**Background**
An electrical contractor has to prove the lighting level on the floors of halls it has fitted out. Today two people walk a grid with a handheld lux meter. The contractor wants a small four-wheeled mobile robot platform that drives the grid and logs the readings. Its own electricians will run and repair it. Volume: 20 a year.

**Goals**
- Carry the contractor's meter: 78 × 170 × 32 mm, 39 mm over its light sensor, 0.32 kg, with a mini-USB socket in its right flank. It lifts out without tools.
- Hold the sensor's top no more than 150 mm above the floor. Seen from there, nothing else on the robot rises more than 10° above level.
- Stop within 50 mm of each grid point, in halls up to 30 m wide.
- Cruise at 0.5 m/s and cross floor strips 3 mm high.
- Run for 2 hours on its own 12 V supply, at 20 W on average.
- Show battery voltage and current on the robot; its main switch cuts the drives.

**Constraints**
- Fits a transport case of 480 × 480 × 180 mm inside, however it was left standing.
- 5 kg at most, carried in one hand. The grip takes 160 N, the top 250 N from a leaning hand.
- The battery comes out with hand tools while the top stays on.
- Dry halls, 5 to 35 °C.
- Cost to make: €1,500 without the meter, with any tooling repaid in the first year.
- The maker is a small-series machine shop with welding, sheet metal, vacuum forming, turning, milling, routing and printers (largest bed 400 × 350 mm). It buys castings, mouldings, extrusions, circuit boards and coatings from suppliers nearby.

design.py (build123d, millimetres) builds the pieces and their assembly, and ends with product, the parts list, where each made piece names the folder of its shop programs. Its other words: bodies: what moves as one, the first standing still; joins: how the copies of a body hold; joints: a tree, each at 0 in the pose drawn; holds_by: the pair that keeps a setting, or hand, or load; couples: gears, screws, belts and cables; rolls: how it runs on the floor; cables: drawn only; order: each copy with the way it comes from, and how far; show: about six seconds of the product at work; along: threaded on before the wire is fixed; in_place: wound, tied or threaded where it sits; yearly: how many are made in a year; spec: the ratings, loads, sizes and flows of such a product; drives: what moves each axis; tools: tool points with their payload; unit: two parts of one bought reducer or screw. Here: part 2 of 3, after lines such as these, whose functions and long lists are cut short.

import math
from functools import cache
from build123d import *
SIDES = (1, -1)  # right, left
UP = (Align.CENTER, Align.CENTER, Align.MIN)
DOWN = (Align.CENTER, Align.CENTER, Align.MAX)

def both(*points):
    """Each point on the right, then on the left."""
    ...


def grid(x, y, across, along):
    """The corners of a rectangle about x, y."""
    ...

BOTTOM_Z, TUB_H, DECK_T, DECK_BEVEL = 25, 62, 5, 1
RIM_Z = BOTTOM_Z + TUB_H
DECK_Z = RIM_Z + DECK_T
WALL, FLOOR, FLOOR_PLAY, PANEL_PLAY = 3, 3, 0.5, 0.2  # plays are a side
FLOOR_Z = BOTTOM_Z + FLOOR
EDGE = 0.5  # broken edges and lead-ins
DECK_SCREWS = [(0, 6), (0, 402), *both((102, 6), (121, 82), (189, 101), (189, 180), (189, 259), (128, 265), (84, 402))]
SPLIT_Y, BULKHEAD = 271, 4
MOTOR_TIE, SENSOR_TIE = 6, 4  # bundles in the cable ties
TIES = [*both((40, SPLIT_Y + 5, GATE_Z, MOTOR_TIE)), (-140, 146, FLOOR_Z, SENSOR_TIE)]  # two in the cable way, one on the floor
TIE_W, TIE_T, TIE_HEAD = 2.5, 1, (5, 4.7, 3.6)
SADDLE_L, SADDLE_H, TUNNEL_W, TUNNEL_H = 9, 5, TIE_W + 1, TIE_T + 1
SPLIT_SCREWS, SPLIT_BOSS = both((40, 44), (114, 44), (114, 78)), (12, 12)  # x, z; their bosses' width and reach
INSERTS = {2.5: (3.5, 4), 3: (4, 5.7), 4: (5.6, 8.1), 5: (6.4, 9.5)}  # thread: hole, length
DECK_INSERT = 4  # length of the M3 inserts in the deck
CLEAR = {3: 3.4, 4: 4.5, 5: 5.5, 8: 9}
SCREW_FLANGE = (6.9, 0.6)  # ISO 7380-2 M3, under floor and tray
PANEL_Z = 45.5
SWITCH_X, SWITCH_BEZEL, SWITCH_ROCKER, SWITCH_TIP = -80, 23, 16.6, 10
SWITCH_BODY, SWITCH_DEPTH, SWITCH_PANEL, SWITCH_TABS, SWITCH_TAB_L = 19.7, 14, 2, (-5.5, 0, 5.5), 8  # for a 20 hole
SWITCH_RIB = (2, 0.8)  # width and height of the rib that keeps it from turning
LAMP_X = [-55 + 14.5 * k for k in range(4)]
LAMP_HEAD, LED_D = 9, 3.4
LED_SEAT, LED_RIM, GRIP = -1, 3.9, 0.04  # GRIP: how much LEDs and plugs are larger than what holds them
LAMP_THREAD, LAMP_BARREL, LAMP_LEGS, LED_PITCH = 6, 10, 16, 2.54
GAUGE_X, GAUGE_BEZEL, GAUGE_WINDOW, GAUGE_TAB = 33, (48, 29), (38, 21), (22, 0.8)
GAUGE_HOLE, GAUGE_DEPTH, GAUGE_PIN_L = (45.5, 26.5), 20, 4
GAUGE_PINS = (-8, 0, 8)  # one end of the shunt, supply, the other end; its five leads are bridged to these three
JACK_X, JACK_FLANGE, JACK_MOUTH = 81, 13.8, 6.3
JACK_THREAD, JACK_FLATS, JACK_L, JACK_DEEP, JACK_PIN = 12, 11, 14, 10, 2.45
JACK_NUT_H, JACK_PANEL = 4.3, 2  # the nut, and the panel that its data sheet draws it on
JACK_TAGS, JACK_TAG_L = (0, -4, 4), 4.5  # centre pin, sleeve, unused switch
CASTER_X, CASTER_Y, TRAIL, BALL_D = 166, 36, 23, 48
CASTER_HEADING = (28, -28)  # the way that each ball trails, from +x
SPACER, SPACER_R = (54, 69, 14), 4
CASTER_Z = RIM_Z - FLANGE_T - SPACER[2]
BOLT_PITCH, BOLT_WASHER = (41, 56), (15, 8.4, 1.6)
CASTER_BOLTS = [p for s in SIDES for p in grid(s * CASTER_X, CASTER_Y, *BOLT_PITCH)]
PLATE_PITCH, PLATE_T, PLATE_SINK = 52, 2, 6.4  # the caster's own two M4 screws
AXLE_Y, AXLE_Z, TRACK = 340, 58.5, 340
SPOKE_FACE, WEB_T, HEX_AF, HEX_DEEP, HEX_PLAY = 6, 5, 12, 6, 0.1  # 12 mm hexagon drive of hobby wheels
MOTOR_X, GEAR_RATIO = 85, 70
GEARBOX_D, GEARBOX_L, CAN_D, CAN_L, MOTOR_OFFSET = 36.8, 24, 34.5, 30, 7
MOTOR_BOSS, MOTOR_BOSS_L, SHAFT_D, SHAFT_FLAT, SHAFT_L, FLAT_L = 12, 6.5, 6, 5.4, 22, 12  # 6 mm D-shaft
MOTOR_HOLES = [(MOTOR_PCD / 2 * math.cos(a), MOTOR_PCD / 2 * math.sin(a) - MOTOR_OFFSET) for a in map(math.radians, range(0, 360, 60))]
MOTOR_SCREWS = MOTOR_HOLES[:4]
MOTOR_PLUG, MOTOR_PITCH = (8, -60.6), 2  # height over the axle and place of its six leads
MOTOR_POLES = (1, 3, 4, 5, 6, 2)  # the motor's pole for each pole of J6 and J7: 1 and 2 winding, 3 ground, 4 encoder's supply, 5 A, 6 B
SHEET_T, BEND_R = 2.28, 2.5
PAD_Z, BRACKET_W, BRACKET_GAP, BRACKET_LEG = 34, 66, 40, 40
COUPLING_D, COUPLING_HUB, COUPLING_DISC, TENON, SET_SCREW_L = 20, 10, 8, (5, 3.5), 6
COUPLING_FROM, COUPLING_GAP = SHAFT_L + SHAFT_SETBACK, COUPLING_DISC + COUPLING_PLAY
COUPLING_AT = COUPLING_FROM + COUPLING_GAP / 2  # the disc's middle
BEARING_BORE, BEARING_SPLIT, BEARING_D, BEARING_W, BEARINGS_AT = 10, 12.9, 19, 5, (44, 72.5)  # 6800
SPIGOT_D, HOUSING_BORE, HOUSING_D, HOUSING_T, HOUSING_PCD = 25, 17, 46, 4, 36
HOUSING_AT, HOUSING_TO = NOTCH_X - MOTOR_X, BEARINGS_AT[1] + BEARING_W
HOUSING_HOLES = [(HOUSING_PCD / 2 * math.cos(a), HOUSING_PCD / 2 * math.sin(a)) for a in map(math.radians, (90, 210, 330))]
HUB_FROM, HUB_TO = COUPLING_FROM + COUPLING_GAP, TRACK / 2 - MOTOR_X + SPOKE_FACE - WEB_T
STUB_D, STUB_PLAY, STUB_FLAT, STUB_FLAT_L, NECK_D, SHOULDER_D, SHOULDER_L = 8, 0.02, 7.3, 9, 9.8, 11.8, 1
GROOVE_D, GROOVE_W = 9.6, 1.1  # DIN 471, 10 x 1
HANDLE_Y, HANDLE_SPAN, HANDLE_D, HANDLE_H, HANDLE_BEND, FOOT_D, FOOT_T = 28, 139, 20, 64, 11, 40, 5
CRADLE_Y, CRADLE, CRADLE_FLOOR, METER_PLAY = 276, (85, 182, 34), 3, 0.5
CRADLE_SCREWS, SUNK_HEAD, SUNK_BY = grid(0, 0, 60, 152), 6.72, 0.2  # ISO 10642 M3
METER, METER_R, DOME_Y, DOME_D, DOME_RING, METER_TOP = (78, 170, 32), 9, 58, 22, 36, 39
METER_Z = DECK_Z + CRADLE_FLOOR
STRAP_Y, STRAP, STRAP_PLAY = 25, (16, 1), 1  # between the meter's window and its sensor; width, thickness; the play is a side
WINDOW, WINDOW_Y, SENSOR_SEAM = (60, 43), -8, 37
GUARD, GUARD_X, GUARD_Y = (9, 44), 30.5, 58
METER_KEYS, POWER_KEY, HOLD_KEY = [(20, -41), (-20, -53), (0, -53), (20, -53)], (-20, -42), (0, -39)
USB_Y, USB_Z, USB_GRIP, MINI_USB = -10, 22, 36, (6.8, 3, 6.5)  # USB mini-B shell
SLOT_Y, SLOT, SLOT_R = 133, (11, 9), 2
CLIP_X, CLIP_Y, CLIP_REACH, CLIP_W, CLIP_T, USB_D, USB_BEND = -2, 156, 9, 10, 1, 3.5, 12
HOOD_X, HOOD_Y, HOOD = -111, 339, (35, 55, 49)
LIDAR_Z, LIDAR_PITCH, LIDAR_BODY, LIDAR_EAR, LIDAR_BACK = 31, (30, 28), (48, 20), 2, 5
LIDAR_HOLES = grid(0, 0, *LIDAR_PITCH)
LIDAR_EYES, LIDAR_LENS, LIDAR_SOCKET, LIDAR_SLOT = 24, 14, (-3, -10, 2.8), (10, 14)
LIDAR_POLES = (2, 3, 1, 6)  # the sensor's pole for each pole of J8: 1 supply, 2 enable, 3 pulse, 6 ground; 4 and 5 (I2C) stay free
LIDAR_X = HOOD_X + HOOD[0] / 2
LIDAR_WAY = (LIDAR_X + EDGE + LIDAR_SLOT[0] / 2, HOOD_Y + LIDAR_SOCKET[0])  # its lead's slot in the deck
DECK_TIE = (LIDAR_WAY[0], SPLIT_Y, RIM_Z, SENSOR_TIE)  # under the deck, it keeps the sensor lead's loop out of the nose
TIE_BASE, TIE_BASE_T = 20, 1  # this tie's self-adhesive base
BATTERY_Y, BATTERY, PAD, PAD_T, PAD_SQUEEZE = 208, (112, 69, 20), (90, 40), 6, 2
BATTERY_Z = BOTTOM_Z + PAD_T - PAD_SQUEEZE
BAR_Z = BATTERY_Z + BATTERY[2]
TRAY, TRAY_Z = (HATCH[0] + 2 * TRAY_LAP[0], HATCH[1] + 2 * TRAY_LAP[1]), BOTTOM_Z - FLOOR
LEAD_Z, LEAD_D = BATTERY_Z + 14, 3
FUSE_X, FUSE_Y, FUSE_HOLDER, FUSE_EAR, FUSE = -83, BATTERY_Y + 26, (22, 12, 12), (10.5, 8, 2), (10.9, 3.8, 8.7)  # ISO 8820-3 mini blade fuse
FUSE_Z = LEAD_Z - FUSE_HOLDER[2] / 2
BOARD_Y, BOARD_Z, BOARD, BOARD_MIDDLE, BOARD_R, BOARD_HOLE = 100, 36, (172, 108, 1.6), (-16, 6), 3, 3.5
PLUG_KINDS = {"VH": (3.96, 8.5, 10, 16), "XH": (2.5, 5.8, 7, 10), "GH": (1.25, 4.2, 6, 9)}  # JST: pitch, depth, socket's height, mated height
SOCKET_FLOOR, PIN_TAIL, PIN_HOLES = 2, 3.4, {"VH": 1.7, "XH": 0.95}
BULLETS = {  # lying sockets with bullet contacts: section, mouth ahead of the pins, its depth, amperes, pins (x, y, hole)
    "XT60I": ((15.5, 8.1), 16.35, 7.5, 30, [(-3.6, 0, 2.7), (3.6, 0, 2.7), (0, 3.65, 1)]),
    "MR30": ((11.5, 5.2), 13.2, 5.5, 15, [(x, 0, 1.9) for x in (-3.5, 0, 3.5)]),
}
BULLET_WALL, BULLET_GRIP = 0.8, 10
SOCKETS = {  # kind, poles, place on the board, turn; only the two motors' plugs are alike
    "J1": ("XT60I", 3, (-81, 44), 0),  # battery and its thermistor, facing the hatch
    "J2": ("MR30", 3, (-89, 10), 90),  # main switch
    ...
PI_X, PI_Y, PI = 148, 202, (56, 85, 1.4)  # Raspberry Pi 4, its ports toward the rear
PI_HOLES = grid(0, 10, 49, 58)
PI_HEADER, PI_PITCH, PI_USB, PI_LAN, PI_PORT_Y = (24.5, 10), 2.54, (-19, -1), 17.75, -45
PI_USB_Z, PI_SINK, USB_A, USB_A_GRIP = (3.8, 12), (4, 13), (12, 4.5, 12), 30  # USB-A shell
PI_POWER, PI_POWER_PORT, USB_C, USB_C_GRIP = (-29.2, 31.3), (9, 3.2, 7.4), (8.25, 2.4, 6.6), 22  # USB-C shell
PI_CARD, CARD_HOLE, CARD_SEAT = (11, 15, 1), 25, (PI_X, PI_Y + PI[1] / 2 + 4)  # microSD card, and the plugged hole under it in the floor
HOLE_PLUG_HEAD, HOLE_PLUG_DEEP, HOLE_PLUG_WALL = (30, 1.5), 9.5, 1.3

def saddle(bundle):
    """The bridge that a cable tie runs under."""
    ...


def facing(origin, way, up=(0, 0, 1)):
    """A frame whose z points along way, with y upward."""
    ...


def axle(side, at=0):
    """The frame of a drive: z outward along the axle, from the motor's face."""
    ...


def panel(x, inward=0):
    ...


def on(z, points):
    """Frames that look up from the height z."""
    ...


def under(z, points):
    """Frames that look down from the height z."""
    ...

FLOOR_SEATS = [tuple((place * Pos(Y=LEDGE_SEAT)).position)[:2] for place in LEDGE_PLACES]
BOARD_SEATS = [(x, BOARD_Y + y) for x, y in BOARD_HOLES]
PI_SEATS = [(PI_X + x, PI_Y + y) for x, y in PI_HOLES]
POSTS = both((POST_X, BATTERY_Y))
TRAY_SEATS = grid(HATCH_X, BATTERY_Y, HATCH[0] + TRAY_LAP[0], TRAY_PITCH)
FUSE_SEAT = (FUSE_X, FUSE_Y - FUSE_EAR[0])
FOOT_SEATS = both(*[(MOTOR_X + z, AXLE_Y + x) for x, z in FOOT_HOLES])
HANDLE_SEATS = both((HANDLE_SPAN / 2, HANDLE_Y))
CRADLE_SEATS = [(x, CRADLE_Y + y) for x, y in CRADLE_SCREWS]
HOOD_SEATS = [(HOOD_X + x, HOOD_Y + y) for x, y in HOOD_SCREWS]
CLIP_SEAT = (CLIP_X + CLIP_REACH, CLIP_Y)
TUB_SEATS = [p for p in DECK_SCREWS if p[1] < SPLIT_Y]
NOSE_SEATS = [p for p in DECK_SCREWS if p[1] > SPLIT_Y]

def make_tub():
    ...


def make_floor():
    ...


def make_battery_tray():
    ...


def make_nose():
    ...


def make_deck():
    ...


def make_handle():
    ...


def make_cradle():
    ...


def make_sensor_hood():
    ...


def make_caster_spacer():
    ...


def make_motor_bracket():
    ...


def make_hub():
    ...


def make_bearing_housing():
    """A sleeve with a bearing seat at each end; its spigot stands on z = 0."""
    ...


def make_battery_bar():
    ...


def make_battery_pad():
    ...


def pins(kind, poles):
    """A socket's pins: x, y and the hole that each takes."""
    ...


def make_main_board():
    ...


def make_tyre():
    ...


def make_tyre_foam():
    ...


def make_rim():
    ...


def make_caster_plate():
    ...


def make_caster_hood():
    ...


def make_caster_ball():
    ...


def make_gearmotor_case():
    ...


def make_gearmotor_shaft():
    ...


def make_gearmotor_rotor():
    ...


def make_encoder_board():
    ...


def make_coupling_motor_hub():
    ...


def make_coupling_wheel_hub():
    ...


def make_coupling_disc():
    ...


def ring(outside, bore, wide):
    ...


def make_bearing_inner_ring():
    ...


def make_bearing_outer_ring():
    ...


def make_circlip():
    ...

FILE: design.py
# ---- Lux meter, distance sensor and leads


def make_meter_case():
    wide, long, high = METER
    with BuildPart() as case:
        with BuildSketch():
            RectangleRounded(wide, long, METER_R)
        extrude(amount=high)
        fillet(case.edges().filter_by(Axis.Z, reverse=True), 3.5)
        for side in SIDES:  # guards beside the dome
            with BuildSketch(Plane(origin=(side * GUARD_X, GUARD_Y, high - 1))):
                RectangleRounded(*GUARD, 2)
            with BuildSketch(Plane(origin=(side * (GUARD_X + 1), GUARD_Y, METER_TOP))):
                RectangleRounded(GUARD[0] / 2, GUARD[1] - 8, 1.5)
            loft()
        with Locations((0, SENSOR_SEAM, high)):  # seam of the sensor head
            Box(2 * GUARD_X - GUARD[0] - 1, 0.5, 1, mode=Mode.SUBTRACT)
        with Locations((0, DOME_Y, high)):
            Cylinder(DOME_RING / 2 + 2, 0.8, align=UP)
            Cylinder(DOME_RING / 2, 4.5, align=UP)
        with Locations((0, DOME_Y, METER_TOP - DOME_D / 2)):
            Cone(DOME_D / 2 + 0.5, DOME_RING / 2 - 3.5, DOME_D / 2, align=UP, mode=Mode.SUBTRACT)
        with BuildSketch(Plane.XY.offset(high)):
            with Locations((0, WINDOW_Y)):
                RectangleRounded(*WINDOW, 2)
        extrude(amount=-1.5, mode=Mode.SUBTRACT)
        with Locations(*both((4.5, -long / 2, USB_Z))):  # strap eyes
            Box(4, 6, 5, mode=Mode.SUBTRACT)
        with Locations(facing((wide / 2, USB_Y, USB_Z), (1, 0, 0))):
            Box(*MINI_USB, align=DOWN, mode=Mode.SUBTRACT)
            with Locations((-11, 0)):
                Hole(1.25, 6)  # analogue output
    return case.part


def make_meter_window():
    with BuildPart() as window:
        with BuildSketch():
            RectangleRounded(*WINDOW, 2)
        extrude(amount=-1.5)
        with Locations((0, -3)):  # the display's edge
            Box(WINDOW[0] - 8, WINDOW[1] - 14, 0.6, mode=Mode.SUBTRACT)
    return window.part


def make_meter_dome():
    with BuildPart() as dome:
        Sphere(DOME_D / 2, 0, 90, align=UP)
    return dome.part


def key(wide, long, high):
    with BuildPart() as part:
        with BuildSketch():
            SlotOverall(wide, long)
        extrude(amount=high)
        fillet(part.edges().group_by(Axis.Z)[-1], 0.6 * high)
    return part.part


def make_meter_key():
    return key(13, 6.5, 2)


def make_power_key():
    return key(13, 9, 1)


def make_hold_key():
    return key(19, 11, 2.5)


def usb_plug(shell, grip, relief):
    """The grip stands on z = 0, the shell points down."""
    with BuildPart() as plug:
        with BuildSketch():
            RectangleRounded(grip[0], grip[1], 1.5)
        extrude(amount=grip[2] - 4)
        with BuildSketch(Plane.XY.offset(grip[2] - 4)):  # shoulder
            RectangleRounded(grip[0], grip[1], 1.5)
        with BuildSketch(Plane.XY.offset(grip[2])):
            RectangleRounded(grip[0] - 3, grip[1] - 0.8, 1.5)
        loft()
        Cylinder(USB_D / 2 + 0.6, grip[2] + relief, align=UP)
        with Locations(*[(0, 0, grip[2] + 2.1 * k + 1) for k in range(int(relief / 2.2))]):
            Cylinder(USB_D / 2 + 1.3, 1.3, align=UP)
        Box(shell[0], shell[1] + GRIP, shell[2], align=DOWN)
    return plug.part


def make_mini_usb_plug():
    return usb_plug(MINI_USB, (10, 7.5, USB_GRIP - 11), 11)


def make_usb_plug():
    return usb_plug(USB_A, (15, 7.5, USB_A_GRIP - 8), 8)


def make_power_plug():
    return usb_plug(USB_C, (12, 6.4, USB_C_GRIP - 7), 7)


def make_meter_strap():
    """Drawn closed round the meter and the cradle's walls, without the lap on top; the meter stands on z = 0."""
    wide, thick = STRAP
    with BuildPart() as strap:
        with BuildSketch(Plane.XZ):
            with Locations((0, -thick)):
                RectangleRounded(CRADLE[0] + 2 * thick, METER[2] + 2 * thick, thick, align=(Align.CENTER, Align.MIN))

            Rectangle(CRADLE[0], METER[2], align=(Align.CENTER, Align.MIN), mode=Mode.SUBTRACT)
        extrude(amount=wide / 2, both=True)
    return strap.part


def make_cable_clip():
    r = USB_D / 2 + 0.1
    with BuildPart() as clip:
        with BuildSketch(Plane.XZ):
            with Locations((0, r + CLIP_T)):
                Circle(r + CLIP_T)
            Rectangle(CLIP_REACH + CLIP_W / 2, 2 * CLIP_T, align=(Align.MIN, Align.MIN))
            with Locations((0, r + CLIP_T)):
                Circle(r, mode=Mode.SUBTRACT)
        extrude(amount=CLIP_W / 2, both=True)
        fillet(clip.edges().filter_by(Axis.Z).group_by(Axis.X)[-1], 0.45 * CLIP_W)
        with Locations((CLIP_REACH, 0)):
            Hole(CLEAR[3] / 2)
    return clip.part


def make_cable_tie(bundle):
    """Drawn round the bundle and its saddle's bridge; the tail is cut flush."""
    below = bundle / 2 + SADDLE_H - TUNNEL_H
    with BuildPart() as tie:
        with BuildSketch(Plane.XZ):
            for strap, mode in ((TIE_T, Mode.ADD), (0, Mode.SUBTRACT)):
                Circle(bundle / 2 + strap, mode=mode)
                Rectangle(bundle + 2 * strap, below + strap, align=(Align.CENTER, Align.MAX), mode=mode)
        extrude(amount=TIE_W / 2, both=True)
        with Locations((0, 0, (bundle + TIE_T) / 2)):
            Box(*TIE_HEAD, align=UP)
    return tie.part


def make_tie_base():
    with BuildPart() as base:
        with BuildSketch():
            RectangleRounded(TIE_BASE, TIE_BASE, 2)
        extrude(amount=TIE_BASE_T)
        with Locations((0, 0, TIE_BASE_T)):
            add(saddle(SENSOR_TIE))
    return base.part


def make_lidar():
    """Its ears lie on z = 0, and it looks along -z."""
    with BuildPart() as lidar:
        with BuildSketch():
            RectangleRounded(*LIDAR_BODY, 3)
        extrude(amount=LIDAR_BACK)
        fillet(lidar.edges().group_by(Axis.Z)[-1], 1)
        with BuildSketch():
            with GridLocations(LIDAR_PITCH[0], 0, 2, 1):
                SlotCenterToCenter(LIDAR_PITCH[1], 7.5, rotation=90)
            with Locations(*LIDAR_HOLES):
                Circle(CLEAR[3] / 2, mode=Mode.SUBTRACT)
        extrude(amount=LIDAR_EAR)
        with BuildSketch():
            SlotOverall(LIDAR_EYES + LIDAR_BODY[1], LIDAR_BODY[1])
        extrude(amount=-8)
        with GridLocations(LIDAR_EYES, 0, 2, 1):
            Cylinder(LIDAR_BODY[1] / 2 - 0.5, HOOD[0], align=DOWN)
            with Locations((0, 0, -HOOD[0])):
                Cylinder(LIDAR_LENS / 2, 4, align=UP, mode=Mode.SUBTRACT)
        with Locations(Location(LIDAR_SOCKET, (90, 0, 0))):
            add(make_socket("GH", 6))
    return lidar.part


def make_lidar_lens():
    with BuildPart() as lens:
        Cylinder(LIDAR_LENS / 2, 2.5, align=DOWN)
        fillet(lens.edges().group_by(Axis.Z)[0], 1.5)
    return lens.part


# ---- Rear panel


def make_switch_body():
    r = SWITCH_BODY / 2
    with BuildPart() as body:
        Cylinder(SWITCH_BEZEL / 2, 2, align=UP)
        fillet(body.edges().group_by(Axis.Z)[-1], 1)
        Cylinder(r, SWITCH_DEPTH, align=DOWN)
        with BuildSketch(Plane.XZ):  # sprung catches
            Polygon((r - 1, -SWITCH_PANEL), (r - 1, 1 - SWITCH_DEPTH), (r - 0.4, 1 - SWITCH_DEPTH), (r + 0.9, -SWITCH_PANEL), align=None)
            mirror(about=Plane.YZ)
        extrude(amount=2.5, both=True)
        with Locations((0, -r)):  # locating rib
            Box(SWITCH_RIB[0], 2 * SWITCH_RIB[1], SWITCH_DEPTH / 2, align=DOWN)
        Sphere(SWITCH_ROCKER / 2 + 0.2, mode=Mode.SUBTRACT)
        with Locations(*[(0, y, -SWITCH_DEPTH) for y in SWITCH_TABS]):
            Box(4.8, 0.8, SWITCH_TAB_L, align=DOWN)
    return body.part


def make_switch_rocker():
    r = SWITCH_ROCKER / 2
    with BuildPart() as rocker, Locations(Rot(X=SWITCH_TIP)):  # switched off
        Sphere(r)
        with Locations((0, 0, -r / 2)):
            Box(3 * r, 3 * r, r, align=DOWN, mode=Mode.SUBTRACT)
        for side, half in ((1, Align.MIN), (-1, Align.MAX)):
            with Locations(Location((0, 0, 1.8), (side * SWITCH_TIP, 0, 0))):
                Box(3 * r, 3 * r, 2 * r, align=(Align.CENTER, half, Align.MIN), mode=Mode.SUBTRACT)
    return rocker.part


def make_lamp_bezel():
    with BuildPart() as bezel:
        Cylinder(LAMP_HEAD / 2, 3, align=UP)
        chamfer(bezel.edges().group_by(Axis.Z)[-1], 1.8)
        Cylinder(LAMP_THREAD / 2, LAMP_BARREL, align=DOWN)
        Hole((LED_D - GRIP) / 2)
        with Locations((0, 0, LED_SEAT)):
            Cylinder(LED_RIM / 2 + 0.1, LAMP_BARREL, align=DOWN, mode=Mode.SUBTRACT)
    return bezel.part


def make_lamp_nut():
    return nut(LAMP_THREAD, 8, 2)


def make_led():
    with BuildPart() as led:
        with Locations((0, 0, 4)):
            Cylinder(LED_D / 2, 6, align=DOWN)
        fillet(led.edges().group_by(Axis.Z)[-1], 0.45 * LED_D)
        with Locations((0, 0, LED_SEAT)):
            Cylinder(LED_RIM / 2, 1, align=DOWN)
        with Locations(*both((LED_PITCH / 2, 0))):
            Box(0.5, 0.5, LAMP_LEGS, align=DOWN)
    return led.part


def make_panel_meter():
    wide, high = (size - 2 * PANEL_PLAY for size in GAUGE_HOLE)
    with BuildPart() as gauge:
        with BuildSketch():
            RectangleRounded(*GAUGE_BEZEL, 1)
        extrude(amount=2.2)
        chamfer(gauge.edges().group_by(Axis.Z)[-1], 0.8)
        Box(GAUGE_TAB[0], GAUGE_BEZEL[1] + 2 * GAUGE_TAB[1], 1.2, align=UP)  # tabs on the bezel's long edges
        Box(wide, high, GAUGE_DEPTH, align=DOWN)
        with BuildSketch(Plane.XZ):  # sprung catches
            Polygon((wide / 2 - 1, -WALL), (wide / 2 - 1, -12), (wide / 2, -12), (wide / 2 + 0.7, -WALL), align=None)
            mirror(about=Plane.YZ)
        extrude(amount=4, both=True)
        Box(*GAUGE_WINDOW, 3, align=UP, mode=Mode.SUBTRACT)
        Box(GAUGE_WINDOW[0] + 2, GAUGE_WINDOW[1] + 2, 1, align=UP, mode=Mode.SUBTRACT)  # the window lies behind the bezel
        with Locations(*[(x, 0, -GAUGE_DEPTH) for x in GAUGE_PINS]):
            Box(5, 5, GAUGE_PIN_L, align=DOWN)
    return gauge.part


def make_panel_meter_window():
    with BuildPart() as window:
        Box(GAUGE_WINDOW[0] + 2, GAUGE_WINDOW[1] + 2, 1, align=UP)
    return window.part


def make_charge_socket():
    with BuildPart() as jack:
        Cylinder(JACK_THREAD / 2, JACK_L, align=DOWN)
        Box(JACK_THREAD, JACK_FLATS, 2 * JACK_L, mode=Mode.INTERSECT)
        Cylinder(JACK_FLANGE / 2, 2, align=UP)
        fillet(jack.edges().group_by(Axis.Z)[-1], 1.5)
        with Locations((0, 0, 2)):  # for a 5.5 x 2.5 plug
            Hole(JACK_MOUTH / 2, JACK_DEEP)
    return jack.part


def make_charge_socket_contacts():
    with BuildPart() as contacts:
        with Locations((0, 0, 2 - JACK_DEEP)):
            Cylinder(JACK_PIN / 2, JACK_DEEP - 1, align=UP)
        fillet(contacts.edges().group_by(Axis.Z)[-1], 0.3 * JACK_PIN)
        with Locations(*[(0, y, -JACK_L) for y in JACK_TAGS]):
            Box(2.2, 0.4, JACK_TAG_L, align=DOWN)
            with Locations(Location((0, 0, -0.65 * JACK_TAG_L), (90, 0, 0))):
                Cylinder(0.6, 2, mode=Mode.SUBTRACT)  # wire eye
    return contacts.part


def make_charge_socket_nut():
    with BuildPart() as part:
        with BuildSketch(Plane.XY.offset(-JACK_PANEL)):
            RegularPolygon(14 / 2, 6, major_radius=False, rotation=30)
            Circle(JACK_THREAD / 2 + 0.02, mode=Mode.SUBTRACT)
        extrude(amount=-JACK_NUT_H)
    return part.part


# ---- Battery, computer and connectors


def make_battery():
    long, wide, high = BATTERY
    with BuildPart() as battery:
        Box(long, wide, high, align=UP)
        fillet(battery.edges().filter_by(Axis.Y), 6)
    return battery.part


def make_fuse_holder():
    with BuildPart() as holder:
        Box(*FUSE_HOLDER, align=UP)
        chamfer(holder.edges().filter_by(Axis.Z), 1)
        with BuildSketch(), Locations((0, -FUSE_EAR[0] / 2)):
            SlotCenterToCenter(FUSE_EAR[0], FUSE_EAR[1], rotation=90)
        extrude(amount=FUSE_EAR[2])
        with Locations((0, -FUSE_EAR[0])):
            Hole(CLEAR[3] / 2)
        with Locations(*both((4.05, 0, FUSE_HOLDER[2]))):  # contacts
            Box(3, 0.8 - GRIP, 8, align=DOWN, mode=Mode.SUBTRACT)
    return holder.part


def make_main_fuse():
    with BuildPart() as fuse:
        Box(*FUSE, align=UP)
        with Locations(*both((4.05, 0))):
            Box(2.8, 0.8, 7.5, align=DOWN)
    return fuse.part


def make_computer_board():
    with BuildPart() as board:
        with BuildSketch():
            RectangleRounded(PI[0], PI[1], 3)
            with Locations(*PI_HOLES):
                Circle(1.35, mode=Mode.SUBTRACT)
        extrude(amount=PI[2])
    return board.part


def make_computer_usb_ports():
    with BuildPart() as ports:
        Box(14, 17.5, 16, align=(Align.CENTER, Align.MIN, Align.MIN))
        with Locations(*[facing((0, 0, z), (0, -1, 0)) for z in PI_USB_Z]):
            Box(*USB_A, align=DOWN, mode=Mode.SUBTRACT)
    return ports.part


def make_computer_lan_port():
    with BuildPart() as port:
        Box(16, 21, 13.5, align=(Align.CENTER, Align.MIN, Align.MIN))
        with Locations((0, 0, 7)):
            Box(12, 28, 9, mode=Mode.SUBTRACT)
    return port.part


def make_computer_header():
    with BuildPart() as header:
        Box(2 * PI_PITCH, 20 * PI_PITCH, PI_PITCH, align=UP)
        with GridLocations(PI_PITCH, PI_PITCH, 2, 20):
            Box(0.64, 0.64, 8.5, align=UP)
    return header.part


def make_computer_heat_sink():
    with BuildPart() as sink:
        Box(15, 15, 9, align=UP)
        with Locations((0, 0, 4)), GridLocations(2.8, 0, 5, 1):
            Box(1.7, 16, 6, align=UP, mode=Mode.SUBTRACT)
    return sink.part


def make_computer_power_port():
    with BuildPart() as port:
        Box(*PI_POWER_PORT, align=DOWN)
        Box(*USB_C, align=DOWN, mode=Mode.SUBTRACT)
    return port.part


def make_computer_card():
    with BuildPart() as card:
        Box(*PI_CARD, align=DOWN)
    return card.part


def make_hole_plug():
    """Its head lies on z = 0, and its six fingers catch behind the floor."""
    r, (head, high) = CARD_HOLE / 2 - 0.05, HOLE_PLUG_HEAD
    with BuildPart() as plug:
        with BuildSketch(Plane.XZ):
            Polygon((r, 0), (r, -FLOOR), (r + EDGE, -FLOOR - 0.8), (r - EDGE, -HOLE_PLUG_DEEP), (r - HOLE_PLUG_WALL, -HOLE_PLUG_DEEP), (r - HOLE_PLUG_WALL, 0), align=None)
        revolve(axis=Axis.Z)
        with Locations((0, 0, -0.8)), PolarLocations(r, 6):
            Box(r, 2.3, HOLE_PLUG_DEEP, align=DOWN, mode=Mode.SUBTRACT)
        Cylinder(head / 2, high, align=UP)
        fillet(plug.edges().group_by(Axis.Z)[-1], EDGE)
    return plug.part


def bullet_shell(kind, inset, start, long):
    """A length of a bullet plug's section, whose bevelled side keys it."""
    (wide, high), *_ = BULLETS[kind]
    with BuildPart() as shell:
        with BuildSketch(Plane.XZ.offset(-start)) as section, Locations((0, high / 2)):
            Rectangle(wide - 2 * inset, high - 2 * inset)
            chamfer(section.vertices().group_by(Axis.X)[0], high / 3 - 0.6 * inset)
        extrude(amount=-long)
    return shell.part


def make_bullet_socket(kind, poles):
    (_, high), mouth, deep, *_ = BULLETS[kind]
    with BuildPart() as socket:
        add(bullet_shell(kind, 0, -1, mouth + 1))
        add(bullet_shell(kind, BULLET_WALL, mouth - deep, deep), mode=Mode.SUBTRACT)
        for x, y, hole in pins(kind, poles):
            with Locations((x, y, -PIN_TAIL)):
                Cylinder(hole / 2 - 0.15, PIN_TAIL + high / 2, align=UP)
    return socket.part


def make_bullet_plug(kind, poles):
    """The bullets inside are left undrawn"""
    _, mouth, deep, *_ = BULLETS[kind]
    with BuildPart() as plug:
        add(bullet_shell(kind, BULLET_WALL - GRIP / 4, mouth - deep + EDGE, deep))
        chamfer(plug.edges().group_by(Axis.Y)[0], 0.3)
        add(bullet_shell(kind, 0, mouth, BULLET_GRIP))
    return plug.part


@cache
def make_socket(kind, poles):
    pitch, deep, high, _ = PLUG_KINDS[kind]
    wide = poles * pitch + 2.4
    with BuildPart() as socket:
        Box(wide, deep, high, align=UP)
        with Locations((0, 0, SOCKET_FLOOR)):
            Box(wide - 1.6, deep - 1.6, high, align=UP, mode=Mode.SUBTRACT)
            with Locations((0, -deep / 2)):
                Box(1.6, 2, high, align=UP, mode=Mode.SUBTRACT)  # keyway
            with Locations((0, deep / 2, 1)):
                Box(2.4, 2, 2, align=UP, mode=Mode.SUBTRACT)  # window of the latch
        with Locations((0, 0, -PIN_TAIL)), GridLocations(pitch, 0, poles, 1):
            Box(pitch / 4, pitch / 4, PIN_TAIL + high - 1, align=UP)
    return socket.part


@cache
def make_plug(kind, poles):
    pitch, deep, high, mated = PLUG_KINDS[kind]
    wide, back = poles * pitch + 0.6, deep / 2 - 0.9
    with BuildPart() as plug:
        with Locations((0, 0, SOCKET_FLOOR)):
            Box(wide, 2 * back, mated - SOCKET_FLOOR, align=UP)
            chamfer(plug.edges().group_by(Axis.Z)[0], 0.3)
            with Locations((0, -back, 1)):
                Box(1.3, 1.6, high - SOCKET_FLOOR, align=UP)  # key
        with Locations((0, 0, mated)):
            Box(wide + 1.6, deep, 1.2, align=DOWN)  # grip
        with BuildSketch(Plane.YZ):  # latch
            Polygon((back, SOCKET_FLOOR + 1.2), (back + 0.45, SOCKET_FLOOR + 3), (back, SOCKET_FLOOR + 3), align=None)
        extrude(amount=1, both=True)
        with GridLocations(pitch, 0, poles, 1):
            Box(pitch / 4 + 0.1, pitch / 4 + 0.1, high, align=UP, mode=Mode.SUBTRACT)
    return plug.part


# ---- Fasteners


def screw(d, length, head, high, crown, key_size=0):
    """With a hexagon socket of key_size, or else a cross recess."""
    with BuildPart() as part:
        Cylinder(head / 2, high, align=UP)
        fillet(part.edges().group_by(Axis.Z)[-1], crown)
        Cylinder(d / 2, length, align=DOWN)
        chamfer(part.edges().group_by(Axis.Z)[0], 0.12 * d)
        with BuildSketch(Plane.XY.offset(high)):
            if key_size:
                RegularPolygon(key_size / 2, 6, major_radius=False)
            else:
                Rectangle(d, d / 4)
                Rectangle(d / 4, d)
        extrude(amount=-0.55 * high, mode=Mode.SUBTRACT)
    return part.part


def hexagon(across, high):
    with BuildPart() as part:
        Cylinder(0.58 * across, high, align=UP)
        chamfer(part.edges().filter_by(GeomType.CIRCLE), 0.085 * across)
        with BuildSketch():
            RegularPolygon(across / 2, 6, major_radius=False)
        extrude(amount=high, mode=Mode.INTERSECT)
    return part.part


def nut(d, across, high):
    with BuildPart() as part:
        add(hexagon(across, high))
        Hole(d / 2)
    return part.part


def with_washers(bolt, flat, spring):
    """A screw with a captive flat washer, if that has a thickness, and spring washer (outside, thickness), standing on z = 0."""
    with BuildPart() as part:
        if flat[1]:
            Cylinder(flat[0] / 2, flat[1], align=UP)
        with Locations((0, 0, flat[1])):
            Cylinder(spring[0] / 2, spring[1], align=UP)
            fillet(part.edges().group_by(Axis.Z)[-1], spring[1] / 3)
            with Locations((0, -spring[0] / 2)):
                Box(spring[1] / 3, spring[0] / 5, spring[1], align=UP, mode=Mode.SUBTRACT)
        with Locations((0, 0, flat[1] + spring[1])):
            add(bolt)
    return part.part


def make_deck_screw():
    return with_washers(screw(3, 12, 5.6, 2.4, 1.2), (9, 0.8), (6.2, 0.8))


def make_mount_screw():
    return with_washers(screw(3, 8, 5.6, 2.4, 1.2), (7, 0.5), (6.2, 0.8))


def make_motor_screw():
    return with_washers(screw(3, 6, 5.6, 2.4, 1.2), (0, 0), (6.2, 0.8))


def make_lock_nut():
    with BuildPart() as part:
        add(hexagon(7, 3.2))
        with Locations((0, 0, 3.2)):
            Cone(3.3, 2.8, 1.8, align=UP)  # holds the nylon ring
        Hole(2)
    return part.part


def make_nose_screw():
    return with_washers(screw(4, 12, 7, 4, 0.4, 3), (9, 0.8), (7.6, 0.9))


def make_wheel_screw():
    return with_washers(screw(4, 16, 7, 4, 0.4, 3), (9, 0.8), (7.6, 0.9))


def make_handle_screw():
    return with_washers(screw(5, 15, 8.5, 5, 0.5, 4), (15, 1), (9.2, 1.2))


def make_caster_bolt():
    with BuildPart() as bolt:
        add(hexagon(13, 5.3))
        Cylinder(4, 35, align=DOWN)
        chamfer(bolt.edges().group_by(Axis.Z)[0], 0.6)
    return with_washers(bolt.part, (17, 1.6), (14.8, 2))


def make_bolt_washer():
    return ring(*BOLT_WASHER)


def make_sunk_screw():
    with BuildPart() as part:
        Cone(1.5, SUNK_HEAD / 2, (SUNK_HEAD - 3) / 2, align=DOWN)
        Cylinder(1.5, 8, align=DOWN)
        with BuildSketch():
            RegularPolygon(1, 6, major_radius=False)
        extrude(amount=-1.3, mode=Mode.SUBTRACT)
    return part.part


def make_flange_screw():
    with BuildPart() as part:
        add(screw(3, 8, 5.2, 1.65, 1, 2))
        Cylinder(SCREW_FLANGE[0] / 2, SCREW_FLANGE[1], align=UP)
    return part.part


def make_set_screw():
    with BuildPart() as part:
        Cylinder(2, SET_SCREW_L, align=DOWN)
        chamfer(part.edges().group_by(Axis.Z)[0], 0.48)
        with BuildSketch():
            RegularPolygon(1, 6, major_radius=False)
        extrude(amount=-2.3, mode=Mode.SUBTRACT)
    return part.part


def make_insert(d, length):
    with BuildPart() as insert:
        Cylinder(INSERTS[d][0] / 2, length, align=DOWN)
        Hole(d / 2)
    return insert.part


# ---- Places


def on_axles(at=0, points=((0, 0),)):
    """Frames round the right axle, then round the left one."""
    return [axle(side, at).location * Pos(x, y) for side in SIDES for x, y in points]


def socket_place(ref):
    _, _, (x, y), turn = SOCKETS[ref]
    return Location((x, BOARD_Y + y, BOARD_Z + BOARD[2]), (0, 0, turn))


WHEEL_AT = TRACK / 2 - MOTOR_X
CASTERS = on(0, both((CASTER_X, CASTER_Y)))
SWIVELS = [place * Rot(Z=heading) for place, heading in zip(CASTERS, CASTER_HEADING)]
BALLS = [place * facing((TRAIL, 0, BALL_D / 2), (0, 1, 0)).location for place in SWIVELS]
PLATE_SEATS = both(*[(CASTER_X, CASTER_Y + s * PLATE_PITCH / 2) for s in SIDES])
METER_PLACE = Location((0, CRADLE_Y, METER_Z))
METER_FACE = METER_PLACE * Pos(Z=METER[2])
MINI_USB_PLACE = METER_PLACE * facing((METER[0] / 2, USB_Y, USB_Z), (1, 0, 0)).location
LIDAR_PLACE = facing((LIDAR_X, HOOD_Y, DECK_Z + LIDAR_Z), (1, 0, 0)).location

PI_TOP = Location((PI_X, PI_Y, BOARD_Z + PI[2]))
SENSOR_PLUG_PLACE = LIDAR_PLACE * Location(LIDAR_SOCKET, (90, 0, 0))
USB_PLACES = [PI_TOP * facing((x, PI_PORT_Y, PI_USB_Z[1]), (0, -1, 0)).location for x in PI_USB]  # main board, lux meter
POWER_PLACE = PI_TOP * facing((*PI_POWER, PI_POWER_PORT[1] / 2), (-1, 0, 0)).location
FUSE_PLACE = Location((FUSE_X, FUSE_Y, FUSE_Z))
COUPLING_HUBS = {  # on the motor's shaft and on the wheel's hub: place, and the shaft's radius under each of the two set screws, one on its flat
    "motor": (Pos(Z=COUPLING_FROM) * Rot(X=180) * Rot(Z=-90), (SHAFT_D / 2 - 0.015, SHAFT_FLAT - SHAFT_D / 2)),
    "wheel": (Pos(Z=HUB_FROM), (STUB_FLAT - STUB_D / 2, (STUB_D - STUB_PLAY) / 2)),
}
LAMPS = [panel(x).location for x in LAMP_X]
TIE_BASE_PLACE = Location(DECK_TIE[:3], (180, 0, 0))
TIE_PLACES = [*[Location((x, y, z + SADDLE_H + bundle / 2)) for x, y, z, bundle in TIES], TIE_BASE_PLACE * Pos(Z=TIE_BASE_T + SADDLE_H + SENSOR_TIE / 2)]
INSERT_SEATS = {  # piece: (the copy that it is melted into, its places)
    "Insert M3": [("Tub-1", on(RIM_Z, TUB_SEATS)), ("Tub-1", under(FLOOR_Z, FLOOR_SEATS)), ("Floor-1", on(BOARD_Z, BOARD_SEATS)), ("Floor-1", under(BOTTOM_Z, TRAY_SEATS)),
                  ("Battery tray-1", on(BAR_Z, POSTS) + on(FUSE_Z, [FUSE_SEAT])),
                  ("Nose-1", on(RIM_Z, NOSE_SEATS) + on(PAD_Z, FOOT_SEATS)), ("Nose-1", on_axles(HOUSING_AT, HOUSING_HOLES)[:3]), ("Nose-1", on_axles(HOUSING_AT, HOUSING_HOLES)[3:]),
                  ("Sensor hood-1", under(DECK_Z, HOOD_SEATS)), ("Sensor hood-1", [LIDAR_PLACE * Pos(x, y) for x, y in LIDAR_HOLES])],
    "Insert M3 short": [("Deck-1", on(DECK_Z, [*CRADLE_SEATS, CLIP_SEAT]))],
    "Insert M2.5": [("Floor-1", on(BOARD_Z, PI_SEATS))],
    "Insert M4": [("Nose-1", [facing((x, SPLIT_Y, z), (0, -1, 0)).location for x, z in SPLIT_SCREWS])],
    "Insert M5": [("Handle-1", under(DECK_Z, HANDLE_SEATS))],
}


def copies(places, piece):
    return [place * piece for place in places]


def inserts(name, d, length):
    return copies([place for _, places in INSERT_SEATS[name] for place in places], make_insert(d, length))


def set_screws():
    """For each side, two in the coupling's motor hub and two in its wheel hub."""
    return [side * place * facing(Vector(way) * (tip + SET_SCREW_L) + (0, 0, COUPLING_HUB / 2), way).location
            for side in on_axles() for place, tips in COUPLING_HUBS.values() for way, tip in zip(((0, 1, 0), (1, 0, 0)), tips)]


def connectors(make, kind, poles):
    return [socket_place(ref) * make(kind, poles) for ref, socket in SOCKETS.items() if socket[:2] == (kind, poles)]


if __name__ == "__main__":
    led = make_led()
    assembly = Compound(children=[
        Location((0, 0, 0)) * make_tub(),  # Tub-1
        Location((0, 0, 0)) * make_floor(),  # Floor-1
        *copies(under(BOTTOM_Z, FLOOR_SEATS), make_flange_screw()),  # Floor screw
        Location((0, 0, 0)) * make_nose(),  # Nose-1
        *copies([facing((x, SPLIT_Y - BULKHEAD, z), (0, -1, 0)).location for x, z in SPLIT_SCREWS], make_nose_screw()),  # Nose screw
        Location((0, 0, RIM_Z)) * make_deck(),  # Deck-1
        *copies(on(DECK_Z, DECK_SCREWS), make_deck_screw()),  # Deck screw
        Location((0, HANDLE_Y, DECK_Z)) * make_handle(),  # Handle-1
        *copies(under(RIM_Z, HANDLE_SEATS), make_handle_screw()),  # Handle screw
        *inserts("Insert M3", 3, INSERTS[3][1]),  # Insert M3
        *inserts("Insert M3 short", 3, DECK_INSERT),  # Insert M3 short
        *inserts("Insert M2.5", 2.5, INSERTS[2.5][1]),  # Insert M2.5
        *inserts("Insert M4", 4, INSERTS[4][1]),  # Insert M4
        *inserts("Insert M5", 5, INSERTS[5][1]),  # Insert M5

        *copies(on_axles(), make_motor_bracket()),  # Motor bracket
        *copies(on(PAD_Z + SHEET_T, sorted(FOOT_SEATS, reverse=True)), make_mount_screw()),  # Bracket screw
        *copies(on_axles(), make_gearmotor_case()),  # Gearmotor case
        *copies(on_axles(), make_gearmotor_shaft()),  # Gearmotor shaft
        *copies(on_axles(0, [(0, -MOTOR_OFFSET)]), make_gearmotor_rotor()),  # Gearmotor rotor
        *copies(on_axles(), make_encoder_board()),  # Encoder board
        *copies(on_axles(SHEET_T, MOTOR_SCREWS), make_motor_screw()),  # Motor screw
        *copies([side * COUPLING_HUBS["motor"][0] for side in on_axles()], make_coupling_motor_hub()),  # Coupling motor hub
        *copies(on_axles(COUPLING_AT), make_coupling_disc()),  # Coupling disc
        *copies([side * COUPLING_HUBS["wheel"][0] for side in on_axles()], make_coupling_wheel_hub()),  # Coupling wheel hub
        *copies(set_screws(), make_set_screw()),  # Set screw
        *copies(on_axles(), make_hub()),  # Hub
        *copies(on_axles(BEARINGS_AT[0]), make_bearing_housing()),  # Bearing housing
        *copies([axle(side, at).location for side in SIDES for at in BEARINGS_AT], make_bearing_outer_ring()),  # Bearing outer ring
        *copies([axle(side, at).location for side in SIDES for at in BEARINGS_AT], make_bearing_inner_ring()),  # Bearing inner ring
        *copies(on_axles(BEARINGS_AT[0] - GROOVE_W + 0.05), make_circlip()),  # Circlip
        *copies(on_axles(HOUSING_AT + HOUSING_T, HOUSING_HOLES), make_deck_screw()),  # Housing screw
        *copies(on_axles(WHEEL_AT), make_rim()),  # Rim
        *copies([axle(1, side * TRACK / 2 - MOTOR_X).location for side in SIDES], make_tyre()),  # Tyre
        *copies(on_axles(WHEEL_AT), make_tyre_foam()),  # Tyre foam
        *copies(on_axles(WHEEL_AT + SPOKE_FACE), make_wheel_screw()),  # Wheel screw

        *copies([place * Pos(Z=CASTER_Z) for place in CASTERS], make_caster_spacer()),  # Caster spacer
        *copies(CASTERS, make_caster_plate()),  # Caster plate
        *copies(SWIVELS, make_caster_hood()),  # Caster hood
        *copies(BALLS, make_caster_ball()),  # Caster ball
        *copies(on(CASTER_Z + SPACER[2] - PLATE_SINK, sorted(PLATE_SEATS, reverse=True)), screw(4, 16, 7, 4, 0.4, 3)),  # Caster screw
        *copies(under(CASTER_Z - PLATE_T, sorted(PLATE_SEATS, reverse=True)), make_lock_nut()),  # Caster nut
        *copies(on(DECK_Z, CASTER_BOLTS), make_caster_bolt()),  # Caster bolt
        *copies(under(CASTER_Z, CASTER_BOLTS), make_bolt_washer()),  # Bolt washer
        *copies([place * Rot(Z=30) for place in under(CASTER_Z - BOLT_WASHER[2], CASTER_BOLTS)], nut(8, 13, 6.8)),  # Bolt nut

        Location((0, CRADLE_Y, DECK_Z)) * make_cradle(),  # Cradle-1
        *copies(on(METER_Z - SUNK_BY, CRADLE_SEATS), make_sunk_screw()),  # Cradle screw
        METER_PLACE * make_meter_case(),  # Lux meter case-1
        METER_FACE * Pos(0, WINDOW_Y) * make_meter_window(),  # Lux meter window-1
        METER_PLACE * Pos(0, DOME_Y, METER_TOP - DOME_D / 2) * make_meter_dome(),  # Lux meter dome-1
        *copies([METER_FACE * Pos(x, y) for x, y in METER_KEYS], make_meter_key()),  # Lux meter key
        METER_FACE * Pos(*POWER_KEY) * make_power_key(),  # Lux meter power key-1
        METER_FACE * Pos(*HOLD_KEY) * make_hold_key(),  # Lux meter hold key-1
        METER_PLACE * Pos(Y=STRAP_Y) * make_meter_strap(),  # Meter strap-1
        MINI_USB_PLACE * make_mini_usb_plug(),  # Mini USB plug-1
        *copies(USB_PLACES, make_usb_plug()),  # USB plug
        Location((CLIP_X, CLIP_Y, DECK_Z)) * make_cable_clip(),  # Cable clip-1
        Location((*CLIP_SEAT, DECK_Z + 2 * CLIP_T)) * screw(3, 6, 5.6, 2.4, 1.2),  # Clip screw-1
        Location((HOOD_X, HOOD_Y, DECK_Z)) * make_sensor_hood(),  # Sensor hood-1
        *copies(under(RIM_Z, HOOD_SEATS), make_deck_screw()),  # Hood screw
        LIDAR_PLACE * make_lidar(),  # Distance sensor-1
        *copies([LIDAR_PLACE * Pos(s * LIDAR_EYES / 2, 0, 4 - HOOD[0]) for s in SIDES], make_lidar_lens()),  # Distance sensor lens
        *copies([LIDAR_PLACE * Pos(x, y, LIDAR_EAR) for x, y in LIDAR_HOLES], screw(3, 8, 5.7, 1.65, 1.3, 2)),  # Sensor screw
        SENSOR_PLUG_PLACE * make_plug("GH", 6),  # Sensor plug-1

        panel(SWITCH_X).location * make_switch_body(),  # Main switch-1
        panel(SWITCH_X).location * Rot(X=-2 * SWITCH_TIP) * make_switch_rocker(),  # Main switch rocker-1
        *copies(LAMPS, make_lamp_bezel()),  # Lamp bezel
        *copies([place * Pos(Z=-WALL) * Rot(X=180) for place in LAMPS], make_lamp_nut()),  # Lamp nut
        LAMPS[0] * led,  # Green LED-1
        LAMPS[1] * led,  # Red LED-1
        LAMPS[2] * led,  # Yellow LED-1
        LAMPS[3] * led,  # Amber LED-1
        panel(GAUGE_X).location * make_panel_meter(),  # Panel meter-1
        panel(GAUGE_X).location * make_panel_meter_window(),  # Panel meter window-1
        panel(JACK_X).location * make_charge_socket(),  # Charge socket-1
        panel(JACK_X).location * make_charge_socket_contacts(),  # Charge socket contacts-1
        panel(JACK_X, WALL - JACK_PANEL).location * make_charge_socket_nut(),  # Charge socket nut-1

        Location((0, 0, 0)) * make_battery_tray(),  # Battery tray-1
        *copies(under(TRAY_Z, TRAY_SEATS), make_flange_screw()),  # Tray screw
        Location((0, BATTERY_Y, BOTTOM_Z)) * make_battery_pad(),  # Battery pad-1
        Location((0, BATTERY_Y, BATTERY_Z)) * make_battery(),  # Battery-1
        Location((0, BATTERY_Y, BAR_Z)) * make_battery_bar(),  # Battery bar-1
        *copies(on(BAR_Z + SHEET_T, POSTS), make_mount_screw()),  # Bar screw
        FUSE_PLACE * make_fuse_holder(),  # Fuse holder-1
        FUSE_PLACE * Pos(Z=FUSE_HOLDER[2]) * make_main_fuse(),  # Main fuse-1
        Location((*FUSE_SEAT, FUSE_Z + FUSE_EAR[2])) * make_mount_screw(),  # Holder screw-1
        Location((0, BOARD_Y, BOARD_Z)) * make_main_board(),  # Main board-1
        *copies(on(BOARD_Z + BOARD[2], BOARD_SEATS), make_mount_screw()),  # Board screw
        *connectors(make_bullet_socket, "XT60I", 3),  # Socket XT60I
        *connectors(make_bullet_socket, "MR30", 3),  # Socket MR30
        *connectors(make_socket, "VH", 6),  # Socket VH6
        *connectors(make_socket, "XH", 2),  # Socket XH2
        *connectors(make_socket, "XH", 3),  # Socket XH3
        *connectors(make_socket, "XH", 4),  # Socket XH4
        *connectors(make_socket, "XH", 5),  # Socket XH5
        *connectors(make_socket, "XH", 8),  # Socket XH8
        *connectors(make_bullet_plug, "XT60I", 3),  # Plug XT60I
        *connectors(make_bullet_plug, "MR30", 3),  # Plug MR30
        *connectors(make_plug, "VH", 6),  # Plug VH6
        *connectors(make_plug, "XH", 2),  # Plug XH2
        *connectors(make_plug, "XH", 3),  # Plug XH3
        *connectors(make_plug, "XH", 4),  # Plug XH4
        *connectors(make_plug, "XH", 5),  # Plug XH5
        *connectors(make_plug, "XH", 8),  # Plug XH8
        Location((PI_X, PI_Y, BOARD_Z)) * make_computer_board(),  # Computer board-1
        *copies([PI_TOP * Pos(x, PI_PORT_Y) for x in PI_USB], make_computer_usb_ports()),  # Computer USB ports
        PI_TOP * Pos(PI_LAN, PI_PORT_Y) * make_computer_lan_port(),  # Computer LAN port-1
        PI_TOP * Pos(*PI_HEADER) * make_computer_header(),  # Computer header-1
        PI_TOP * Pos(*PI_SINK) * make_computer_heat_sink(),  # Computer heat sink-1
        POWER_PLACE * make_computer_power_port(),  # Computer power port-1
        Location((PI_X, PI_Y + PI[1] / 2 - PI_CARD[1] / 3, BOARD_Z)) * make_computer_card(),  # Computer card-1
        *copies(on(BOARD_Z + PI[2], PI_SEATS), screw(2.5, 5, 5, 2.1, 1)),  # Computer screw
        POWER_PLACE * make_power_plug(),  # Power plug-1
        *copies(under(BOTTOM_Z, [CARD_SEAT]), make_hole_plug()),  # Hole plug
        *copies(TIE_PLACES[:2], make_cable_tie(MOTOR_TIE)),  # Motor lead tie
        *copies(TIE_PLACES[2:], make_cable_tie(SENSOR_TIE)),  # Sensor lead tie
        TIE_BASE_PLACE * make_tie_base(),  # Tie base-1
    ])


# ---- Product

XP, XN, YP, YN, ZP, ZN = (1, 0, 0), (-1, 0, 0), (0, 1, 0), (0, -1, 0), (0, 0, 1), (0, 0, -1)
SIDE_NAMES = ("right", "left")


def named(piece, count, block=0):
    """The names of count copies; block 1 gives the next as many."""
    return [f"{piece}-{block * count + k + 1}" for k in range(count)]


def put(names, way, travel):
    return {"put": names if isinstance(names, list) else [names], "from": list(way), "travel": travel}


def made(folder, material, finish):
    return {"folder": folder, "material": material, "finish": finish}


def bought(name, material, finish, grams, **more):
    return {"bought": name, "material": material, "finish": finish, "grams": grams, **more}


def thread(male, d, pitch, start, end, x=0, y=0):
    return {"male": male, "d": d, "pitch": pitch, "from": [x, y, start], "to": [x, y, end]}


def insert_sets():
    """Each set of inserts: its host, its names and the way that it comes from."""
    for name, sets in INSERT_SEATS.items():
        done = 0
        for host, places in sets:
            yield host, [f"{name}-{done + k + 1}" for k in range(len(places))], [round(v) for v in Plane(places[0]).z_dir]
            done += len(places)


def set_inserts(host):
    return [put(names, way, 15) for owner, names, way in insert_sets() if owner == host]


def plug_piece(part, kind, poles):
    return f"{part} {kind}" if kind in BULLETS else f"{part} {kind}{poles}"


def connector(ref, part):
    """The copy of a Socket or Plug."""
    kind, poles = SOCKETS[ref][:2]
    return f"{plug_piece(part, kind, poles)}-{[r for r, s in SOCKETS.items() if s[:2] == (kind, poles)].index(ref) + 1}"


def pole(ref, k):
    """Where the wire of pole k leaves its plug."""
    kind, poles = SOCKETS[ref][:2]
    x = pins(kind, poles)[k][0]
    if kind in BULLETS:
        (_, high), mouth, *_ = BULLETS[kind]
        return (socket_place(ref) * Pos(x, mouth + BULLET_GRIP, high / 2)).position
    return (socket_place(ref) * Pos(x, 0, PLUG_KINDS[kind][3])).position


def wire(d, colour, *way):
    return {"d": d, "finish": f"{colour} plastic", "through": [["frame", [round(v, 2) for v in point], list(heading)] for point, heading in way]}


def in_tie(tie, angle, d):
    """The place of a wire that lies against the strap of a tie."""
    return (TIE_PLACES[tie] * Rot(Y=-angle) * Pos(X=([*TIES, DECK_TIE][tie][3] - d) / 2)).position


def panel_wire(d, colour, ref, k, terminal):
    start = pole(ref, k)
    drift = terminal[0] - start.X
    return wire(d, colour, (start, ZP), ((start.X + drift / 6, start.Y - 10, 57 + (terminal[2] - PANEL_Z) / 2), (drift / 40, -1, 0)), (terminal, YN))


def switch_wire(k, d, colour):
    start, z = pole("J2", k), PANEL_Z + SWITCH_TABS[k]
    turn = 9 + 3.5 * k
    return wire(d, colour, (start, XN), (start + (-turn, -turn, 3 + 3 * k), (0, -1, 0.2)), ((SWITCH_X - 19, 68, z + 10), (0.7, -1, 0)), ((SWITCH_X, SWITCH_DEPTH + SWITCH_TAB_L, z), YN))


def gauge_wire(k, colour):
    start, x = pole("J3", k), GAUGE_X + GAUGE_PINS[k]
    return wire(1.5, colour, (start, ZP), (start + (16, -6, 16), (1, -0.8, 0)), ((x - 30, 66, 62), (1, -0.7, 0)), ((x, GAUGE_DEPTH + GAUGE_PIN_L, PANEL_Z), YN))


def motor_wire(tie, ref, k, d, colour):
    """The two motors lie back to back, so their poles count opposite ways."""
    start, end = pole(ref, k), axle(SIDES[tie]).from_local_coords(((MOTOR_POLES[k] - 3.5) * MOTOR_PITCH, *MOTOR_PLUG))
    rise = 12 + end.Y - AXLE_Y
    tied = in_tie(tie, (210, 270, 150, 330, 90, 30)[k], d)
    return wire(d, colour, (start, ZP), (start + (0, 14, 14), YP), (tied, YP), (end + (0, -rise, rise), YP), (end, ZN))


def battery_wire(d, colour, k, lane, start):
    """A loop in the tub's left bay lets the tray come out by 120 and be unplugged through the hatch."""
    end, turn = pole("J1", k), 14 + 3.6 * lane
    wide = (start[1] - end.Y - turn + 14) / 2
    far = -150 + 3.6 * lane
    return wire(d, colour, (start, XN), ((far + wide, start[1] + 3, LEAD_Z + 5), XN), ((far - wide / 2, start[1] - wide / 2, LEAD_Z + 14), YN), ((far + 10, end.Y + turn, LEAD_Z + 5), XP),
                (end + (-turn, turn, 1), XP), (end, YN))


def sensor_wire(k, colour):
    """It runs taut over the left drive to the deck's tie. Between that and the floor's tie, a loop lets the deck be lifted by DECK_LIFT."""
    shift, end = (k - 1.5) * PLUG_KINDS["GH"][0], pole("J8", k)
    start = (SENSOR_PLUG_PLACE * Pos((LIDAR_POLES[k] - 3.5) * PLUG_KINDS["GH"][0], 0, PLUG_KINDS["GH"][3])).position
    x, z = LIDAR_WAY[0] + shift, TIE_PLACES[3].position.Z
    on_floor, on_deck = (in_tie(tie, (160, 230, 310, 20)[k], 1.1) for tie in (2, 3))
    return wire(1.1, colour, (start, ZN), ((LIDAR_WAY[0], start.Y, RIM_Z), ZN), ((x, start.Y - 10, z), YN), (on_deck, YN), ((-130, 246, z + shift), (-1, -0.3, 0)),
                ((-180, 205, z - 6 + shift), YN), (on_floor + (-4, 22, 8), (0.5, -1, -0.8)), (on_floor, YN),
                ((-122, end.Y + 16, 53), (1, -0.5, 0.5)), (end + (-10, 0, 10), XP), (end, ZN))


def usb_end(place, grip):
    """Where a lead enters its moulded plug."""
    return (place * Pos(Z=grip)).position, [round(-v) for v in Plane(place).z_dir]


def computer_leads():
    """From J9: the 5 V lead to the computer's USB-C inlet, and the controller's data lead to a USB port."""
    power, data = (pole("J9", 0) + pole("J9", 1)) / 2, pole("J9", 3)
    return [wire(USB_D, "black", (power, ZP), (power + (10, 13, 18), (0.5, 1, 0)), ((83, 150, 62), (0, 1, -0.2)), ((82, 216, 42), (0, 1, -0.2)), usb_end(POWER_PLACE, USB_C_GRIP)),
            wire(USB_D, "grey", (data, ZP), (data + (14, 0, 14), XP), ((112, 109, 53), (1, 0, -0.2)), usb_end(USB_PLACES[0], USB_A_GRIP))]


def usb_lead():
    """From the lux meter in a loop over the deck, through the clip and the slot, to the computer; a loop inside lets the deck be lifted by DECK_LIFT."""
    clip_z = DECK_Z + CLIP_T + USB_D / 2 + 0.1
    loop = [((104, 228, 106), (0, -1, -0.1)), ((56, 182, 101), (-1, -0.3, 0)), ((20, 179, 99), (-1, -0.25, -0.15))]
    clip = [((CLIP_X, CLIP_Y + CLIP_W / 2, clip_z), YN), ((CLIP_X, CLIP_Y - CLIP_W / 2, clip_z), YN)]
    bend = [((CLIP_X, SLOT_Y + 9 - USB_BEND * math.sin(a), clip_z - USB_BEND * (1 - math.cos(a))), (0, -round(math.cos(a), 2), -round(math.sin(a), 2))) for a in map(math.radians, (0, 45, 90))]
    inside = [((-16, SLOT_Y - 3, 69), XN), ((-48, 104, 71), YN), ((-20, 76, 71), XP), ((80, 84, 64), (1, 0.2, -0.1)), ((126, 103, 53), (1, 0.3, -0.2))]
    return wire(USB_D, "black", ((MINI_USB_PLACE * Pos(Z=USB_GRIP)).position, XP), *loop, *clip, *bend, *inside, usb_end(USB_PLACES[1], USB_A_GRIP))


GEARMOTOR = "spur gearbox 70:1, 37D, with DC motor 12 V 5.5 A at stall and Hall encoder 64 CPR"
WHEEL = "model truck wheel 117 x 55, 12 mm hexagon, glued tyre"
CASTER = "hooded ball caster 48 mm, swivel, two-hole plate, 30 kg"
LUX_METER = "lux meter FT3425 with USB, on its own two AA cells"
LIDAR = "laser distance sensor LIDAR-Lite v3, 5 V 0.7 W, 40 m"
SWITCH = "lit round rocker switch with locating rib, hole 20, 12 V lamp, 16 A 12 V"
HOLDER = "chromed holder M6 x 0.5 for a 3 mm LED"
GAUGE = "panel volt and ampere meter 48 x 29, 100 V 20 A, for an outside shunt of 75 mV"
JACK = "DC barrel socket, panel 5.5 x 2.5, M12, 24 V 5 A"
COMPUTER = "Raspberry Pi 4 computer 5 V 4 W, with radio, heat sink and memory card"
COUPLING = "Oldham coupling 20 x 28, bores 6 and 8, acetal disc, 3 N m, for 1.5 mm of offset and 3 deg"
BLUE, WHITE, BLACK = "#2358dc plastic", "white plastic", "black plastic"
LEDS = ["Green LED", "Red LED", "Yellow LED", "Amber LED"]
LUX_PARTS = ["Lux meter case-1", "Lux meter window-1", "Lux meter dome-1", *named("Lux meter key", 4), "Lux meter power key-1", "Lux meter hold key-1"]
COMPUTER_PARTS = ["Computer board-1", *named("Computer USB ports", 2), "Computer LAN port-1", "Computer header-1", "Computer heat sink-1", "Computer power port-1", "Computer card-1"]
MOTOR_WIRES = [(1.8, "red"), (1.7, "green"), (1.7, "blue"), (1.7, "yellow"), (1.7, "white"), (1.8, "black")]
LEAD_TIES = [*named("Motor lead tie", 2), *named("Sensor lead tie", 2)]


def bearing(n):
    return [f"Bearing outer ring-{n}", f"Bearing inner ring-{n}"]


def tighten(k, first):
    """The two set screws of a coupling's hub."""
    return [put(f"Set screw-{n + 1}", [round(v) for v in Plane(set_screws()[n]).z_dir], 15) for n in (4 * k + first, 4 * k + first + 1)]


def drive_steps(k, side):
    out, inward, n = (side, 0, 0), (-side, 0, 0), k + 1
    on_round, on_flat = tighten(k, 0)
    return [
        {"group": f"motor {n}", "steps": [
            {"put": [f"Motor bracket-{n}"]},
            put([f"Gearmotor case-{n}", f"Gearmotor shaft-{n}", f"Gearmotor rotor-{n}", f"Encoder board-{n}"], inward, 70),
            put(named("Motor screw", 4, k), out, 30),
            put([f"Coupling motor hub-{n}", f"Coupling disc-{n}"], out, 20),
            on_round]},  # snug only, with the hub drawn back along the shaft
        put(f"@motor {n}", ZP, 80),
        put(named("Bracket screw", 4, k), ZP, 70),
        {"group": f"axle {n}", "steps": [
            {"put": [f"Hub-{n}"]},
            put(bearing(2 * n), inward, 50),
            put(f"Bearing housing-{n}", inward, 50),
            put(bearing(2 * n - 1), inward, 20),
            put(f"Circlip-{n}", inward, 20),
            put(f"Coupling wheel hub-{n}", inward, 15),
            *tighten(k, 2)]},
        put(f"@axle {n}", out, 40),  # the tenon enters the coupling's disc; the axle comes out the same way, with the deck on
        put(named("Housing screw", 3, k), out, 20),
        on_flat,  # the motor's hub is slid up to a feeler of COUPLING_PLAY at the disc, and both its set screws are locked
    ]


def drive_to(way):
    return {"roll": way, **{f"{name} ball": -round(math.degrees(2 * way / BALL_D)) for name in SIDE_NAMES}}


def caster_steps(k):
    n = k + 1
    return [
        {"group": f"caster {n}", "steps": [
            {"put": [f"Caster spacer-{n}"]},
            put([f"Caster plate-{n}", f"Caster hood-{n}", f"Caster ball-{n}"], ZN, 20),
            put(named("Caster screw", 2, k), ZP, 25),
            put(named("Caster nut", 2, k), ZN, 8)]},
        put(f"@caster {n}", ZN, 70),
        # Each washer and nut is held in a spanner while its bolt goes in from above
        *[{"put": [f"{piece}-{4 * k + j + 1}"], "path": [[0, 0, -1], [20 * i, 0, 0]]} for piece in ("Bolt washer", "Bolt nut") for j, (i, _) in enumerate(grid(0, 0, 1.4, 0))],
        put(named("Caster bolt", 4, k), ZP, 40),  # to 3 N m only, as they clamp plastics
    ]


product = {
    "name": "Illuminance-measuring robot",
    "yearly": 20,
    "pieces": {
        "Tub": made("tub", "PETG", WHITE),
        "Floor": made("floor", "PETG", WHITE),
        "Battery tray": made("battery_tray", "PETG", WHITE),
        "Nose": made("nose", "PETG", WHITE),
        "Deck": made("deck", "ABS", BLUE),
        "Handle": made("handle", "PETG", BLUE),
        "Cradle": made("cradle", "PETG", BLACK),
        "Sensor hood": made("sensor_hood", "PETG", BLACK),
        "Caster spacer": made("caster_spacer", "PETG", BLACK),
        "Motor bracket": made("motor_bracket", "aluminium 5052-H32", "aluminium"),
        "Hub": made("hub", "free-cutting steel 11SMnPb30", "blackened steel"),
        "Bearing housing": made("bearing_housing", "aluminium 6061-T6", "aluminium"),
        "Battery bar": made("battery_bar", "aluminium 5052-H32", "aluminium"),
        "Battery pad": made("battery_pad", "foam", "dark grey foam"),
        "Main board": made("main_board", "FR4", "green plastic"),
        "Gearmotor case": bought(GEARMOTOR, "steel", "zinc steel", 150, threads=[thread(False, 3, 0.5, 0, -3.5, x, y) for x, y in MOTOR_HOLES]),
        "Gearmotor shaft": bought(GEARMOTOR, "steel", "steel", 14),
        "Gearmotor rotor": bought(GEARMOTOR, "steel", "blackened steel", 37),
        "Encoder board": bought(GEARMOTOR, "FR4", "green plastic", 4),
